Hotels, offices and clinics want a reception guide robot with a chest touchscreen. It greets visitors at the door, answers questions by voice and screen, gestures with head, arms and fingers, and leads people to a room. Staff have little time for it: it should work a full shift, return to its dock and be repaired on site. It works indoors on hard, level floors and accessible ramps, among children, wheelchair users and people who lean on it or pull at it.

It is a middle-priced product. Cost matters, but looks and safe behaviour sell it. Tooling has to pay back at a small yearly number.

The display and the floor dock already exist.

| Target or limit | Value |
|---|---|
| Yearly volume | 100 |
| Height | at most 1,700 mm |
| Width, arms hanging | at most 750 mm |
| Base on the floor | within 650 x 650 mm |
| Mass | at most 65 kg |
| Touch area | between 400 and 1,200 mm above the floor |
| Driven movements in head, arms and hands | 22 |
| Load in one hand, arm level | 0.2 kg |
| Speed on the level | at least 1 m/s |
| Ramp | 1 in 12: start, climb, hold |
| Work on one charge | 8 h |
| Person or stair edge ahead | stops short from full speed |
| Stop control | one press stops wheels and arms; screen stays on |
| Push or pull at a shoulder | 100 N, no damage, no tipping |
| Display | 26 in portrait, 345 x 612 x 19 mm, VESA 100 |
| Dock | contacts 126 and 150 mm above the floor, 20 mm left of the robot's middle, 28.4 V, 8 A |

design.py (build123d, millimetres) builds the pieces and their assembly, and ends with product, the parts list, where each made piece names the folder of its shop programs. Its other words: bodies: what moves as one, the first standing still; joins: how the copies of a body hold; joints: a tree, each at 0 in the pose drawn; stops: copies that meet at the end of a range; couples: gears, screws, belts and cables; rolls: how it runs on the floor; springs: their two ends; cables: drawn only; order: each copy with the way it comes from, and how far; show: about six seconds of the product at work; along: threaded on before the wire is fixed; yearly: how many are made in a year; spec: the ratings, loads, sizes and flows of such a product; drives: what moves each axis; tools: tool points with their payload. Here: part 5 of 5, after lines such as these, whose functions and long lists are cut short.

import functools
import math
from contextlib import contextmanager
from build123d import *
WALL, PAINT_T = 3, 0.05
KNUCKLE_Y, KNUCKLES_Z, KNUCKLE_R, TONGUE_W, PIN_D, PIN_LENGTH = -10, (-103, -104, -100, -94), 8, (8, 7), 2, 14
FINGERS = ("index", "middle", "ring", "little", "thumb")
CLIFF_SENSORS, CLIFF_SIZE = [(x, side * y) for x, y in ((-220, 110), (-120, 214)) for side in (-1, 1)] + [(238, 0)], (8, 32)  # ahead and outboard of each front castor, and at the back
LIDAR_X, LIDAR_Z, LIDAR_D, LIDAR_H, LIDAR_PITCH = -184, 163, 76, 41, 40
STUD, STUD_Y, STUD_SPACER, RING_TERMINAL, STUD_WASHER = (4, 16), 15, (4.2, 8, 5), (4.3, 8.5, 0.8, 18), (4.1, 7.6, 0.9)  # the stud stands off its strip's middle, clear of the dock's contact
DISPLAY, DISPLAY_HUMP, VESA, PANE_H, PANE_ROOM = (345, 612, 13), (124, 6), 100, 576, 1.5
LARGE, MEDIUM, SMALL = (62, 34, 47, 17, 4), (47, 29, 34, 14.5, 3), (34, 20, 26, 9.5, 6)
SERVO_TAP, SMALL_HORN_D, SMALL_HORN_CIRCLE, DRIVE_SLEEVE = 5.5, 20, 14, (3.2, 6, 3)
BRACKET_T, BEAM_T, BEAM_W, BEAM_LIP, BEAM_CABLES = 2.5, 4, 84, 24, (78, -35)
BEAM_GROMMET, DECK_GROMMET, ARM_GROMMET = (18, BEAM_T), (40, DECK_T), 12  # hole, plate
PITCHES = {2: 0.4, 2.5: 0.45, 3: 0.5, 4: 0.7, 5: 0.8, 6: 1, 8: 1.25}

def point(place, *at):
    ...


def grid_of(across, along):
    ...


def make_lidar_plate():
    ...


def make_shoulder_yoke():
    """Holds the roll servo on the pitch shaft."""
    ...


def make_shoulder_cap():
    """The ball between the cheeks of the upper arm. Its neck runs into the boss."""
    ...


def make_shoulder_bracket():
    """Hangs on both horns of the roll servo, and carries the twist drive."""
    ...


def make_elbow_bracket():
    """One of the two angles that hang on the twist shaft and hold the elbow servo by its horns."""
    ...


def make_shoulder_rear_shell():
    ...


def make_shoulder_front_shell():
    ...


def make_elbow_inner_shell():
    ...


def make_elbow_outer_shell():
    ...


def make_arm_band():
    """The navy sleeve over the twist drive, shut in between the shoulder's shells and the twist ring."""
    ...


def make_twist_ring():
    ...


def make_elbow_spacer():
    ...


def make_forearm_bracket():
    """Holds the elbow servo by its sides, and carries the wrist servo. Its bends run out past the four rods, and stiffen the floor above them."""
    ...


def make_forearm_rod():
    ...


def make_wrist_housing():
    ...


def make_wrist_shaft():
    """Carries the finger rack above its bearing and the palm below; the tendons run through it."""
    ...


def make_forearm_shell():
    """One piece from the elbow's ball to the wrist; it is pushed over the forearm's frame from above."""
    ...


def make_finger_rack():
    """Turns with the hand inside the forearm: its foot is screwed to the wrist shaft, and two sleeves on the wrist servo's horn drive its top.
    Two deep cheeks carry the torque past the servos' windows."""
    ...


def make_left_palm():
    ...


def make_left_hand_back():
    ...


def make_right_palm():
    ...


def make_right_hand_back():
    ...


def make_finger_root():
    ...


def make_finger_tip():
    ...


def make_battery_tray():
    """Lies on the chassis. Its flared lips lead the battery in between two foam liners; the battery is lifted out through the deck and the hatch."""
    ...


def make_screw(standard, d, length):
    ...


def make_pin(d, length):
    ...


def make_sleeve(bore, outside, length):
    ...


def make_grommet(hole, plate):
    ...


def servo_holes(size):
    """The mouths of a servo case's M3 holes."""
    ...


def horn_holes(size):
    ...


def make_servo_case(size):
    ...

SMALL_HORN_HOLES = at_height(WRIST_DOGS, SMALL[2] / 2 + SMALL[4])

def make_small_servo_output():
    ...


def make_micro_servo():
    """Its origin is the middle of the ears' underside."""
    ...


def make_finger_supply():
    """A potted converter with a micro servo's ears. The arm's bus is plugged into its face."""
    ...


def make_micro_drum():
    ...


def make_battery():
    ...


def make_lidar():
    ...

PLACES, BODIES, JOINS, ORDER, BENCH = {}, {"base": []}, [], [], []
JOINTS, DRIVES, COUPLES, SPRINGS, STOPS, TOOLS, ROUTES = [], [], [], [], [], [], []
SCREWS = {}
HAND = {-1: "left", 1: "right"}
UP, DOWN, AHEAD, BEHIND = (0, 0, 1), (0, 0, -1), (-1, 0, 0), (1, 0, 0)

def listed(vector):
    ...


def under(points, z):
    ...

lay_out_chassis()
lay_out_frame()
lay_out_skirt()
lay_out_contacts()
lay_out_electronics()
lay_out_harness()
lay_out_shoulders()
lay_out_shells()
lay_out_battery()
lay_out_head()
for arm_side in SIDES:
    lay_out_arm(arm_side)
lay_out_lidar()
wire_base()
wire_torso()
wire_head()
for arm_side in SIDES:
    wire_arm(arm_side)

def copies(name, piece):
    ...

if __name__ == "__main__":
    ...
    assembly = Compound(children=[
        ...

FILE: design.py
        *copies("Shoulder yoke", make_shoulder_yoke()),  # Shoulder yoke
        *copies("Shoulder cap", make_shoulder_cap()),  # Shoulder cap
        *copies("Shoulder bracket", make_shoulder_bracket()),  # Shoulder bracket
        *copies("Arm band", make_arm_band()),  # Arm band
        *copies("Twist ring", make_twist_ring()),  # Twist ring
        *copies("Elbow bracket", make_elbow_bracket()),  # Elbow bracket
        *copies("Forearm bracket", make_forearm_bracket()),  # Forearm bracket
        *copies("Small servo", make_servo_case(SMALL)),  # Small servo
        *copies("Small servo output", make_small_servo_output()),  # Small servo output
        *copies("Drive sleeve", make_sleeve(*DRIVE_SLEEVE)),  # Drive sleeve
        *copies("Forearm rod", make_forearm_rod()),  # Forearm rod
        *copies("Finger rack", make_finger_rack()),  # Finger rack
        *copies("Finger supply", make_finger_supply()),  # Finger supply
        *copies("Finger servo", make_micro_servo()),  # Finger servo
        *copies("Finger servo drum", make_micro_drum()),  # Finger servo drum
        *copies("Wrist shaft", make_wrist_shaft()),  # Wrist shaft
        *copies("Wrist housing", make_wrist_housing()),  # Wrist housing
        *copies("Forearm shell", make_forearm_shell()),  # Forearm shell
        *copies("Elbow spacer", make_elbow_spacer()),  # Elbow spacer
        *copies("Left palm", make_left_palm()),  # Left palm
        *copies("Finger root", make_finger_root()),  # Finger root
        *copies("Finger tip", make_finger_tip()),  # Finger tip
        *copies("Finger pin", make_pin(PIN_D, PIN_LENGTH)),  # Finger pin
        *copies("Left hand back", make_left_hand_back()),  # Left hand back
        *copies("Bracket grommet", make_grommet(ARM_GROMMET, BRACKET_T)),  # Bracket grommet
        *copies("Elbow inner shell", make_elbow_inner_shell()),  # Elbow inner shell
        *copies("Elbow outer shell", make_elbow_outer_shell()),  # Elbow outer shell
        *copies("Shoulder rear shell", make_shoulder_rear_shell()),  # Shoulder rear shell
        *copies("Shoulder front shell", make_shoulder_front_shell()),  # Shoulder front shell

        *copies("Right palm", make_right_palm()),  # Right palm
        *copies("Right hand back", make_right_hand_back()),  # Right hand back
        *copies("Lidar plate", make_lidar_plate()),  # Lidar plate
        *copies("Lidar", make_lidar()),  # Lidar
        *copies("Battery tray", make_battery_tray()),  # Battery tray
        *copies("Battery", make_battery()),  # Battery
        *copies("Button screw M3x10", make_screw("ISO7380", 3, 10)),  # Button screw M3x10
        *copies("Button screw M3x25", make_screw("ISO7380", 3, 25)),  # Button screw M3x25
        *copies("Button screw M5x12", make_screw("ISO7380", 5, 12)),  # Button screw M5x12
        *copies("Hexagon bolt M8x25", make_screw("ISO4017", 8, 25)),  # Hexagon bolt M8x25
        *copies("Tapping screw 2.2x6.5", make_screw("TAPPING", 2.2, 6.5)),  # Tapping screw 2.2x6.5
        *copies("Tapping screw 2.2x9.5", make_screw("TAPPING", 2.2, 9.5)),  # Tapping screw 2.2x9.5
        *copies("Tapping screw 2.9x13", make_screw("TAPPING", 2.9, 13)),  # Tapping screw 2.9x13
        *copies("Tapping screw 2.9x9.5", make_screw("TAPPING", 2.9, 9.5)),  # Tapping screw 2.9x9.5
        *copies("Tapping screw 3.9x13", make_screw("TAPPING", 3.9, 13)),  # Tapping screw 3.9x13
        *copies("Tapping screw 3.9x16", make_screw("TAPPING", 3.9, 16)),  # Tapping screw 3.9x16
        *copies("Thread-locked button screw M3x10", make_screw("ISO7380", 3, 10)),  # Thread-locked button screw M3x10
        *copies("Thread-locked button screw M3x16", make_screw("ISO7380", 3, 16)),  # Thread-locked button screw M3x16
        *copies("Thread-locked button screw M3x6", make_screw("ISO7380", 3, 6)),  # Thread-locked button screw M3x6
        *copies("Thread-locked button screw M3x8", make_screw("ISO7380", 3, 8)),  # Thread-locked button screw M3x8
        *copies("Thread-locked button screw M4x12", make_screw("ISO7380", 4, 12)),  # Thread-locked button screw M4x12
        *copies("Thread-locked button screw M4x6", make_screw("ISO7380", 4, 6)),  # Thread-locked button screw M4x6
        *copies("Thread-locked button screw M4x8", make_screw("ISO7380", 4, 8)),  # Thread-locked button screw M4x8
        *copies("Thread-locked button screw M5x10", make_screw("ISO7380", 5, 10)),  # Thread-locked button screw M5x10
        *copies("Thread-locked button screw M5x12", make_screw("ISO7380", 5, 12)),  # Thread-locked button screw M5x12
        *copies("Thread-locked button screw M5x8", make_screw("ISO7380", 5, 8)),  # Thread-locked button screw M5x8
        *copies("Thread-locked cap screw M2.5x6", make_screw("ISO4762", 2.5, 6)),  # Thread-locked cap screw M2.5x6
        *copies("Thread-locked cap screw M3x10", make_screw("ISO4762", 3, 10)),  # Thread-locked cap screw M3x10
        *copies("Thread-locked cap screw M3x12", make_screw("ISO4762", 3, 12)),  # Thread-locked cap screw M3x12
        *copies("Thread-locked cap screw M3x20", make_screw("ISO4762", 3, 20)),  # Thread-locked cap screw M3x20
        *copies("Thread-locked cap screw M3x6", make_screw("ISO4762", 3, 6)),  # Thread-locked cap screw M3x6
        *copies("Thread-locked cap screw M3x8", make_screw("ISO4762", 3, 8)),  # Thread-locked cap screw M3x8
        *copies("Thread-locked cap screw M4x10", make_screw("ISO4762", 4, 10)),  # Thread-locked cap screw M4x10
        *copies("Thread-locked cap screw M4x12", make_screw("ISO4762", 4, 12)),  # Thread-locked cap screw M4x12
        *copies("Thread-locked cap screw M5x10", make_screw("ISO4762", 5, 10)),  # Thread-locked cap screw M5x10
        *copies("Thread-locked cap screw M5x16", make_screw("ISO4762", 5, 16)),  # Thread-locked cap screw M5x16
        *copies("Thread-locked cap screw M5x25", make_screw("ISO4762", 5, 25)),  # Thread-locked cap screw M5x25
        *copies("Thread-locked cap screw M6x16", make_screw("ISO4762", 6, 16)),  # Thread-locked cap screw M6x16
        *copies("Thread-locked countersunk screw M3x8", make_screw("ISO10642", 3, 8)),  # Thread-locked countersunk screw M3x8
    ])


# ================================================================ Product

ALUMINIUM, SHEET_ALUMINIUM, STEEL = "aluminium 6061-T6", "aluminium 5052-H32", "mild steel S235"
WHITE, NAVY = "#f4f2f6 paint", "#0d1250 paint"
MADE = [
    ("ABS", WHITE, "Skirt left, Skirt right, Base rim, Side shell left, Side shell right, Screen bezel, Screen rear cover, Chest shell, Back shell, Service hatch, Head chin, Head hood"),
    ("silicone", "#f4f2f6 plastic", "Neck sleeve"),
    ("ABS", NAVY, "Base band"),
    ("PA12", WHITE, "Shoulder boss, Shoulder cap, Shoulder rear shell, Shoulder front shell, Twist ring, Elbow inner shell, "
                    "Elbow outer shell, Forearm shell, Left palm, Right palm, Left hand back, Right hand back, Finger root, Finger tip"),
    ("PA12", NAVY, "Collar, Arm band"),
    ("PA12", "black plastic", "Lidar hood, Contact block"),
    ("PA12", "white plastic", "Finger rack"),
    ("ABS", "white plastic", "Left rear lug, Left front lug, Right rear lug, Right front lug, Knee strap, Waist strap, Spine strap, Hatch boss, Shell lug, Lap rail, Bezel block, Lookout holder, Light post, Neck cup"),
    ("acrylic", "#08080a plastic", "Visor, Eye disc, Ear disc"),
    ("acrylic", "#4fdcff plastic", "Eye ring, Ear ring"),
    ("foam", "black foam", "Battery pad, Battery liner"),
    (STEEL, "black paint", "Chassis plate, Battery tray, Battery strap, Foot plate, Post, Gusset, Rung, Tray bar, Waist stud, Post cap, Top plate, Screen carrier, Lower brace, Upper brace"),
    ("steel C45", "blackened steel", "Pitch shaft, Axle clamp, Forearm rod"),
    ("hardened shaft steel", "ground steel", "Guide rod"),
    ("spring steel", "spring steel", "Wheel spring"),
    ("brass C260", "nickel", "Charge strip"),
    (SHEET_ALUMINIUM, "aluminium", "Deck, Lidar plate, Electronics tray, Waist panel, Shoulder beam, Shoulder yoke, Shoulder bracket, Elbow bracket, Forearm bracket, Left neck bracket, Right neck bracket, Head plate"),
    (ALUMINIUM, "aluminium", "Wheel carrier, Deck pillar, Bump stop, Band pillar, Cover pillar, Twist pillar, Chin pillar, Crown pillar, Pitch housing, Twist housing, Wrist housing, Pitch spacer, Twist spacer, Elbow spacer"),
    ("aluminium 7075-T6", "aluminium", "Coupler, Twist shaft, Wrist shaft"),
    ("FR4", "green", "Power board, Eye board, Ear board"),
]


def tapped(places, d, depth):
    return [{"male": False, "d": d, "pitch": PITCHES[d], "from": listed(place.position), "to": listed(point(place, 0, 0, -depth))} for place in places]


def unit(name, material, finish, grams, threads=None):
    return {"bought": name, "material": material, "finish": finish, "grams": grams, **({"threads": threads} if threads else {})}


# The servos' torques are continuous ratings. Their motors give 24, 10 and 4 mN m at 5,600 to 8,400 rpm, through gears of 60 % efficiency.
LARGE_SERVO = "brushless bus servo 62 x 34 x 47, 24 V 1.1 A, steel gearbox 560:1, 8 N m continuous, output in two ball bearings for 400 N radial, 12-bit magnetic output encoder, RS-485"
MEDIUM_SERVO = "brushless bus servo 47 x 29 x 34, 24 V 0.5 A, steel gearbox 500:1, 3 N m continuous, output in two ball bearings for 200 N radial, 12-bit magnetic output encoder, RS-485"
SMALL_SERVO = "brushless bus servo 34 x 20 x 26, 24 V 0.3 A, steel gearbox 420:1, 1 N m continuous, 12-bit magnetic output encoder, RS-485"
FINGER_SERVO = "micro bus servo 23 x 12 x 27 with tendon drum, 5 V 0.6 A, metal gears, 0.2 N m, position feedback"
HUB_MOTOR = "brushless hub motor 170 x 45, 24 V 150 W, 5 N m, with spring-applied brake 3 N m 24 V 5 W, 4096-line encoder and rubber tyre"
CASTOR = "plate castor 80 high, rubber wheel 63 x 20, holes 38 x 38, 40 kg"
RELEASE_BUTTON = "push button for a 22 mm hole, momentary, flush, 2 NO 6 A"
STOP_BUTTON = "emergency stop switch for a 22 mm hole, mushroom 40, twist to release, 2 NC 10 A"
ROCKER_SWITCH = "rectangular rocker switch 21 x 15, cut-out 19.2 x 13, 1-pole, 6 A"
TOUCH_DISPLAY = "open-frame capacitive touch display 26 in, 12 V 25 W, VESA 100"
STOP_THREAD = {"d": 22, "pitch": 1.5, "from": [0, 0, -13], "to": [0, 0, -WALL]}
BOUGHT = {
    "Large servo": unit(LARGE_SERVO, "aluminium", "black plastic", 245, tapped(servo_holes(LARGE), 3, SERVO_TAP)),
    "Large servo output": unit(LARGE_SERVO, "steel", "steel", 45, tapped(horn_holes(LARGE), 3, 7.5)),
    "Medium servo": unit(MEDIUM_SERVO, "aluminium", "black plastic", 95, tapped(servo_holes(MEDIUM), 3, SERVO_TAP)),
    "Medium servo output": unit(MEDIUM_SERVO, "steel", "steel", 25, tapped(horn_holes(MEDIUM), 3, 7.5)),
    "Small servo": unit(SMALL_SERVO, "aluminium", "black plastic", 42, tapped(servo_holes(SMALL), 3, SERVO_TAP)),
    "Small servo output": unit(SMALL_SERVO, "aluminium", "aluminium", 8, tapped(SMALL_HORN_HOLES, 3, SMALL[4] - 0.3)),
    "Finger servo": unit(FINGER_SERVO, "pa6", "black plastic", 12),
    "Finger servo drum": unit(FINGER_SERVO, "aluminium", "aluminium", 1.2),
    "Hub motor stator": unit(HUB_MOTOR, "steel", "dark grey paint", 1750),
    "Hub motor wheel": unit(HUB_MOTOR, "rubber", "black rubber", 1600),
    "Castor plate": unit(CASTOR, "zinc steel", "zinc steel", 70),
    "Castor fork": unit(CASTOR, "zinc steel", "zinc steel", 105),
    "Castor wheel": unit(CASTOR, "rubber", "grey rubber", 55),
    "Guide bush": unit("linear ball bush 12 x 21 x 57, long, 657 N", "bearing steel", "ground steel", 80),
    "Large washer": unit("thick large washer DIN 7349 M4, 12 x 1.6", "zinc steel", "zinc steel", 1.2),
    "Panel washer": unit("large washer ISO7093 M3, 9 x 0.8", "zinc steel", "zinc steel", 0.35),
    "Lookout probe": unit("time-of-flight distance probe 12 x 24, 2 m, beam 2 degrees, 50 Hz, 5 V 0.2 W", "ABS", "black plastic", 5),
    "Finger supply": unit("potted DC-DC converter 23 x 12 x 18, 24 V to 5 V 3 A, short-circuit proof, passes the data pair through", "pa6", "black plastic", 10),
    "Bumper": unit("rubber safety contact edge 13 x 7, 1.8 m, 8k2, self-adhesive", "rubber", "black rubber", 150),
    "Rim tape": unit("double-sided acrylic foam tape 19 x 1.5, 1.8 m", "foam", "grey foam", 35),
    "Cliff sensor": unit("photoelectric distance sensor M8 x 32, 150 mm, 5 V 0.1 W", "stainless steel", "steel", 12, [{"male": True, "d": 8, "pitch": 1, "from": [0, 0, 0], "to": [0, 0, CLIFF_SIZE[1]]}]),
    "Dock receiver": unit("infrared receiver probe 8 mm, 38 kHz, 5 V", "PC", "black plastic", 2),
    "Cross pin": unit("grooved pin ISO 8742 6 x 20, third-length centre grooves, steel", "steel", "steel", 4.4),
    "Circlip 20": unit("shaft circlip DIN 471 20 x 1.2, groove 19 x 1.3", "spring steel", "blackened spring steel", 1.3),
    "Circlip 25": unit("shaft circlip DIN 471 25 x 1.2, groove 23.9 x 1.3", "spring steel", "blackened spring steel", 1.8),
    "Deck grommet": unit("rubber grommet for a 40 mm hole in 5 mm plate", "rubber", "black rubber", 5),
    "Beam grommet": unit("rubber grommet for an 18 mm hole in 4 mm plate", "rubber", "black rubber", 1.3),
    "Bracket grommet": unit("slit rubber grommet for a 12 mm hole, 12 x 8, 2.5 mm panel", "rubber", "black rubber", 0.6),
    "Cable bush": unit("slit rubber cable bush for a 7 mm hole, bore 4.6, 6 long", "rubber", "black rubber", 0.2),
    "Cable clip": unit("nylon P-clip 15 mm, 12 wide, M5, black", "pa6", "black plastic", 1.6),
    "Waist socket": unit("snap-in panel socket for crimp contacts, 24-pole, 3 mm pitch, 5 A, coded", "pa66", "black plastic", 7),
    "Waist plug": unit("latching cable plug for crimp contacts, 24-pole, 3 mm pitch, 5 A, coded", "pa66", "black plastic", 6),
    "Terminal spacer": unit("round spacer M4 x 5, bore 4.2, outside 8, brass, tinned", "brass", "tin", 1.5),
    "Ring terminal": unit("insulated ring lug for a 4 mm stud, 2.5 mm2, 27 A", "copper, tinned", "tin", 0.8),
    "Terminal washer": unit("spring lock washer M4, DIN 127 B, 4.1 x 7.6 x 0.9", "spring steel", "zinc steel", 0.2),
    "Main switch": unit(ROCKER_SWITCH, "pa66", "black plastic", 2.8),
    "Main switch rocker": unit(ROCKER_SWITCH, "pa66", "black plastic", 0.9),
    "Drive sleeve": unit("round spacer M3 x 3, bore 3.2, outside 6, steel", "zinc steel", "zinc steel", 0.5),
    "Board spacer": unit("round spacer M3 x 5, bore 3.2, outside 6, nylon", "pa6", "white plastic", 0.1),
    "Battery": unit("LiFePO4 battery pack 25.6 V 40 Ah 1024 Wh, with protection BMS, RS-485 gauge, thermistor and 40 A fuse", "ABS", "blue plastic", 8000),
    "Lidar": unit("2D lidar 76 x 41, 25 m, 5 V 2 W", "PC", "black plastic", 170, tapped(under(grid_of(LIDAR_PITCH, LIDAR_PITCH), 0), 3, 7)),
    "Sonar probe": unit("ultrasonic sensor probe 17 mm, 40 kHz", "ABS", "black plastic", 8),
    "Side sonar probe": unit("ultrasonic sensor probe 12 mm, 58 kHz", "ABS", "black plastic", 4),
    "Depth camera": unit("depth camera bar, USB, 5 V 2.5 W", "aluminium", "black plastic", 45),
    "Microphone array": unit("linear array of four microphones, USB, 5 V 0.5 W", "FR4", "black plastic", 12),
    "Display": unit(TOUCH_DISPLAY, "steel", "black paint", 2900, tapped(under(grid_of(VESA, VESA), -DISPLAY[2] - DISPLAY_HUMP[1]), 4, 9)),
    "Display panel": unit(TOUCH_DISPLAY, "glass", "#1683f2 plastic", 500),
    "Interaction computer": unit("fanless Android computer with audio amplifier, 12 V 8 W", "aluminium", "black paint", 320),
    "Wheel driver": unit("two-axis hub motor driver 24 V 2 x 15 A, CAN, with two stop inputs, two brake outputs and a brake release input", "aluminium", "black paint", 420),
    "Motion computer": unit("fanless navigation computer 12 V 10 W, with IMU, CAN, four RS-485 ports, three analogue inputs and two fused 12 V outlets", "aluminium", "aluminium", 560),
    "Converter 12 V": unit("DC-DC converter 24 V to 12 V 6 A, short-circuit proof", "aluminium", "aluminium", 180),
    "Brake chopper": unit("brake chopper with resistor, shunt regulator set to 29.5 V, 10 A", "aluminium", "aluminium", 180),
    "Edge relay": unit("safety relay for an 8k2 contact edge, 24 V 1.5 W, two force-guided contacts 4 A and a signal contact, 10 ms, automatic reset", "pa66", "yellow plastic", 85),
    "Sensor controller": unit("sensor controller, 16 ultrasonic channels and 12 switch, infrared or range inputs, USB, 5 V 1 W", "ABS", "black plastic", 100),
    "Speaker": unit("loudspeaker 66 mm square, 4 ohm 5 W", "zinc steel", "black paint", 138),
    "Fan": unit("fan 60 x 15, 12 V 1.2 W", "PBT", "black plastic", 35),
    "Stop button": unit(STOP_BUTTON, "pa6", "yellow plastic", 14, [{"male": True, **STOP_THREAD}]),
    "Stop button head": unit(STOP_BUTTON, "pa6", "red plastic", 14),
    "Stop button contacts": unit(STOP_BUTTON, "pa6", "grey plastic", 32, [{"male": False, **STOP_THREAD}]),
    "Release button": unit(RELEASE_BUTTON, "pa6", "black plastic", 14, [{"male": True, **STOP_THREAD}]),
    "Release button head": unit(RELEASE_BUTTON, "pa6", "black plastic", 2),
    "Release button contacts": unit(RELEASE_BUTTON, "pa6", "grey plastic", 22, [{"male": False, **STOP_THREAD}]),
    **{f"Bearing {size} {ring} ring": {"bought": f"BEARING {size}"} for size in (6004, 6805) for ring in ("inner", "outer")},
    **{name: {"bought": size} for name, size in {
        **SCREWS, "Finger pin": f"ISO2338 {PIN_D}x{PIN_LENGTH}", "Lock nut M3": "ISO10511 M3", "Lock nut M5": "ISO7040 M5", "Lock nut M8": "ISO7040 M8",
        "Terminal stud": f"STUD M{STUD[0]}x{STUD[1]}", "Terminal nut": "ISO4032 M4", "Washer M3": "ISO7089 M3", "Seat washer": "ISO7089 M12", "Socket nut": "ISO4035 M8x1", "Sensor nut": "ISO4035 M8x1", "Charge socket": "JACK 5.5x2.1"}.items()},
}


def both(**moves):
    return {f"{name} {joint.replace('_', ' ')}": value for name in HAND.values() for joint, value in moves.items()}


def grip(name, curl):
    return {f"{name} {finger}": curl if finger != "thumb" else -0.7 * curl for finger in FINGERS}


SHOW = [
    {"move": {"roll": 300, "neck pitch": 24}, "seconds": 1.2},
    {"move": {"left shoulder pitch": 75, "left shoulder roll": 25, "left elbow": 90, "left twist": 25, "left wrist": 70, "left thumb": -35, "neck yaw": 20}, "seconds": 1.5},
    {"move": {"left twist": -25}, "seconds": 0.7},
    {"move": {"left twist": 25}, "seconds": 0.7},
    {"move": {"left shoulder pitch": 10, "left shoulder roll": 5, "left elbow": 45, "left twist": 0, "left wrist": 0, **grip("left", 60),
              "right shoulder pitch": 40, "right shoulder roll": 45, "right elbow": 30, "right twist": 30, "right wrist": -60, **grip("right", 65), "right index": -8, "neck yaw": -45}, "seconds": 1.5},
    {"move": {**both(shoulder_pitch=0, shoulder_roll=0, elbow=0, twist=0, wrist=0), **grip("left", 0), **grip("right", 0), "neck yaw": 0, "neck pitch": 0}, "seconds": 1.4},
]

# Supply. The pack (25.6 V, 40 Ah, 40 A) feeds the power board through its 30 A fuse. The 24 V units take 20 to 30 V.
#   Control, 25.6 V (3 A fuse): main switch -> stop button's first contact -> edge relay's first contact -> the coils of K1 and K3, and the precharge resistor. K1 closes 0.4 s later, on a charged rail.
#     The edge relay is fed from the main switch. It drops when the bumper is pressed or its 8k2 loop is broken, whatever the computers do.
#   Drive rail, 25.6 V 20 A, behind the 30 A relay K1. The brake chopper (10 A fuse) holds it under 30 V when the motors give back more than the pack takes.
#     Wheel driver (15 A fuse) -> both hub motors, each by one cable with its phases, encoder and brake leads. The second contacts of stop button and edge relay go to its two stop inputs.
#     The brakes are applied by springs whenever the driver has no supply or the robot stands. They stop it from 1 m/s in 0.41 m, and hold it on 1 in 9; the driver's ramps are 1 m/s2, which is 0.5 m. Down a ramp it keeps to 0.5 m/s.
#     It runs faster than 0.2 m/s only forward, while both lookout probes see the floor and lidar and sonar find 1 m free. From 0.2 m/s it stops in 30 mm, inside the lead of the cliff sensors.
#     It stops 0.15 m short of an obstacle, and backs only to dock, at 0.05 m/s, which the bumper's 3 mm of travel cover.
#     The release button feeds them straight from the control fuse while it is held, so that the robot can be pushed when it is off.
#   Servo rail, 25.6 V 10 A, behind K1 and K3 in series. When K3 drops it lays the rail on 1 ohm, so that raised arms sink slowly, braked by their own motors.
#     Three buses (5 A fuse each, RS-485 from the motion computer): left arm and right arm, 4.2 A each, and neck, 1 A. Each is chained from servo to servo, which have their drivers and encoders inside.
#     An arm's bus ends at the converter in its finger rack, which gives 5 V 3 A and the data pair to the five finger servos.
#   Logic rail, 25.6 V 3 A, behind relay K2, whose coil runs through the main switch:
#     12 V converter (5 A fuse), 6 A: display, interaction computer and motion computer, whose fused outlets feed the fan and the eye and ear boards.
#   Lidar and sensor controller (16 sonar probes, 2 lookout probes, 5 cliff sensors, 2 dock receivers, the edge relay's signal) hang on the motion computer's USB ports; camera and microphones on the interaction computer's, and the speakers on its amplifier.
#   All leads from the tray to screen, shoulders, head and back pass one of the four plugs on the waist panel.
#   Charge, 28.4 V, 8 A at the dock strips or 3 A at the socket -> a diode for each inlet and a 10 A fuse on the power board -> pack.
#   The motion computer reads the pack's gauge, both inlets and the drive rail. It doesn't drive with the cord plugged in, or after the rail has stayed live with the stop pressed.
#   At work the pack gives 86 W: 61 for the logic rail, the edge relay and the coils, 12 for the servos, 13 for the wheels and their brakes, driving a third of the time. 90 % of what the 1024 Wh pack holds last 8 h, even when it has aged to 80 %.
product = {
    "name": "Reception guide robot with chest touchscreen",
    "yearly": 100,
    "pieces": {**{name: {"folder": name.lower().replace(" ", "_"), "material": material, "finish": finish} for material, finish, names in MADE for name in names.split(", ")}, **BOUGHT},
    "bodies": BODIES,
    "joins": JOINS,
    "joints": JOINTS,
    "drives": DRIVES,
    "couples": COUPLES,
    "springs": SPRINGS,
    "stops": STOPS,
    "tools": TOOLS,
    "rolls": {"along": list(AHEAD), "wheels": [[f"{name} wheel", f"Hub motor wheel-{k}"] for k, name in enumerate(HAND.values(), 1)]
              + [[f"castor wheel {k}", f"Castor wheel-{k}"] for k in range(1, 5)]},
    "cables": ROUTES,
    "order": ORDER,
    "show": SHOW,
    "spec": {"grams": 58000,
             "size": [None, None, 1540], "volts": 25.6, "watts": 86, "run_hours": 8, "mates": [["Screen carrier-1", "VESA 100"]]},
}
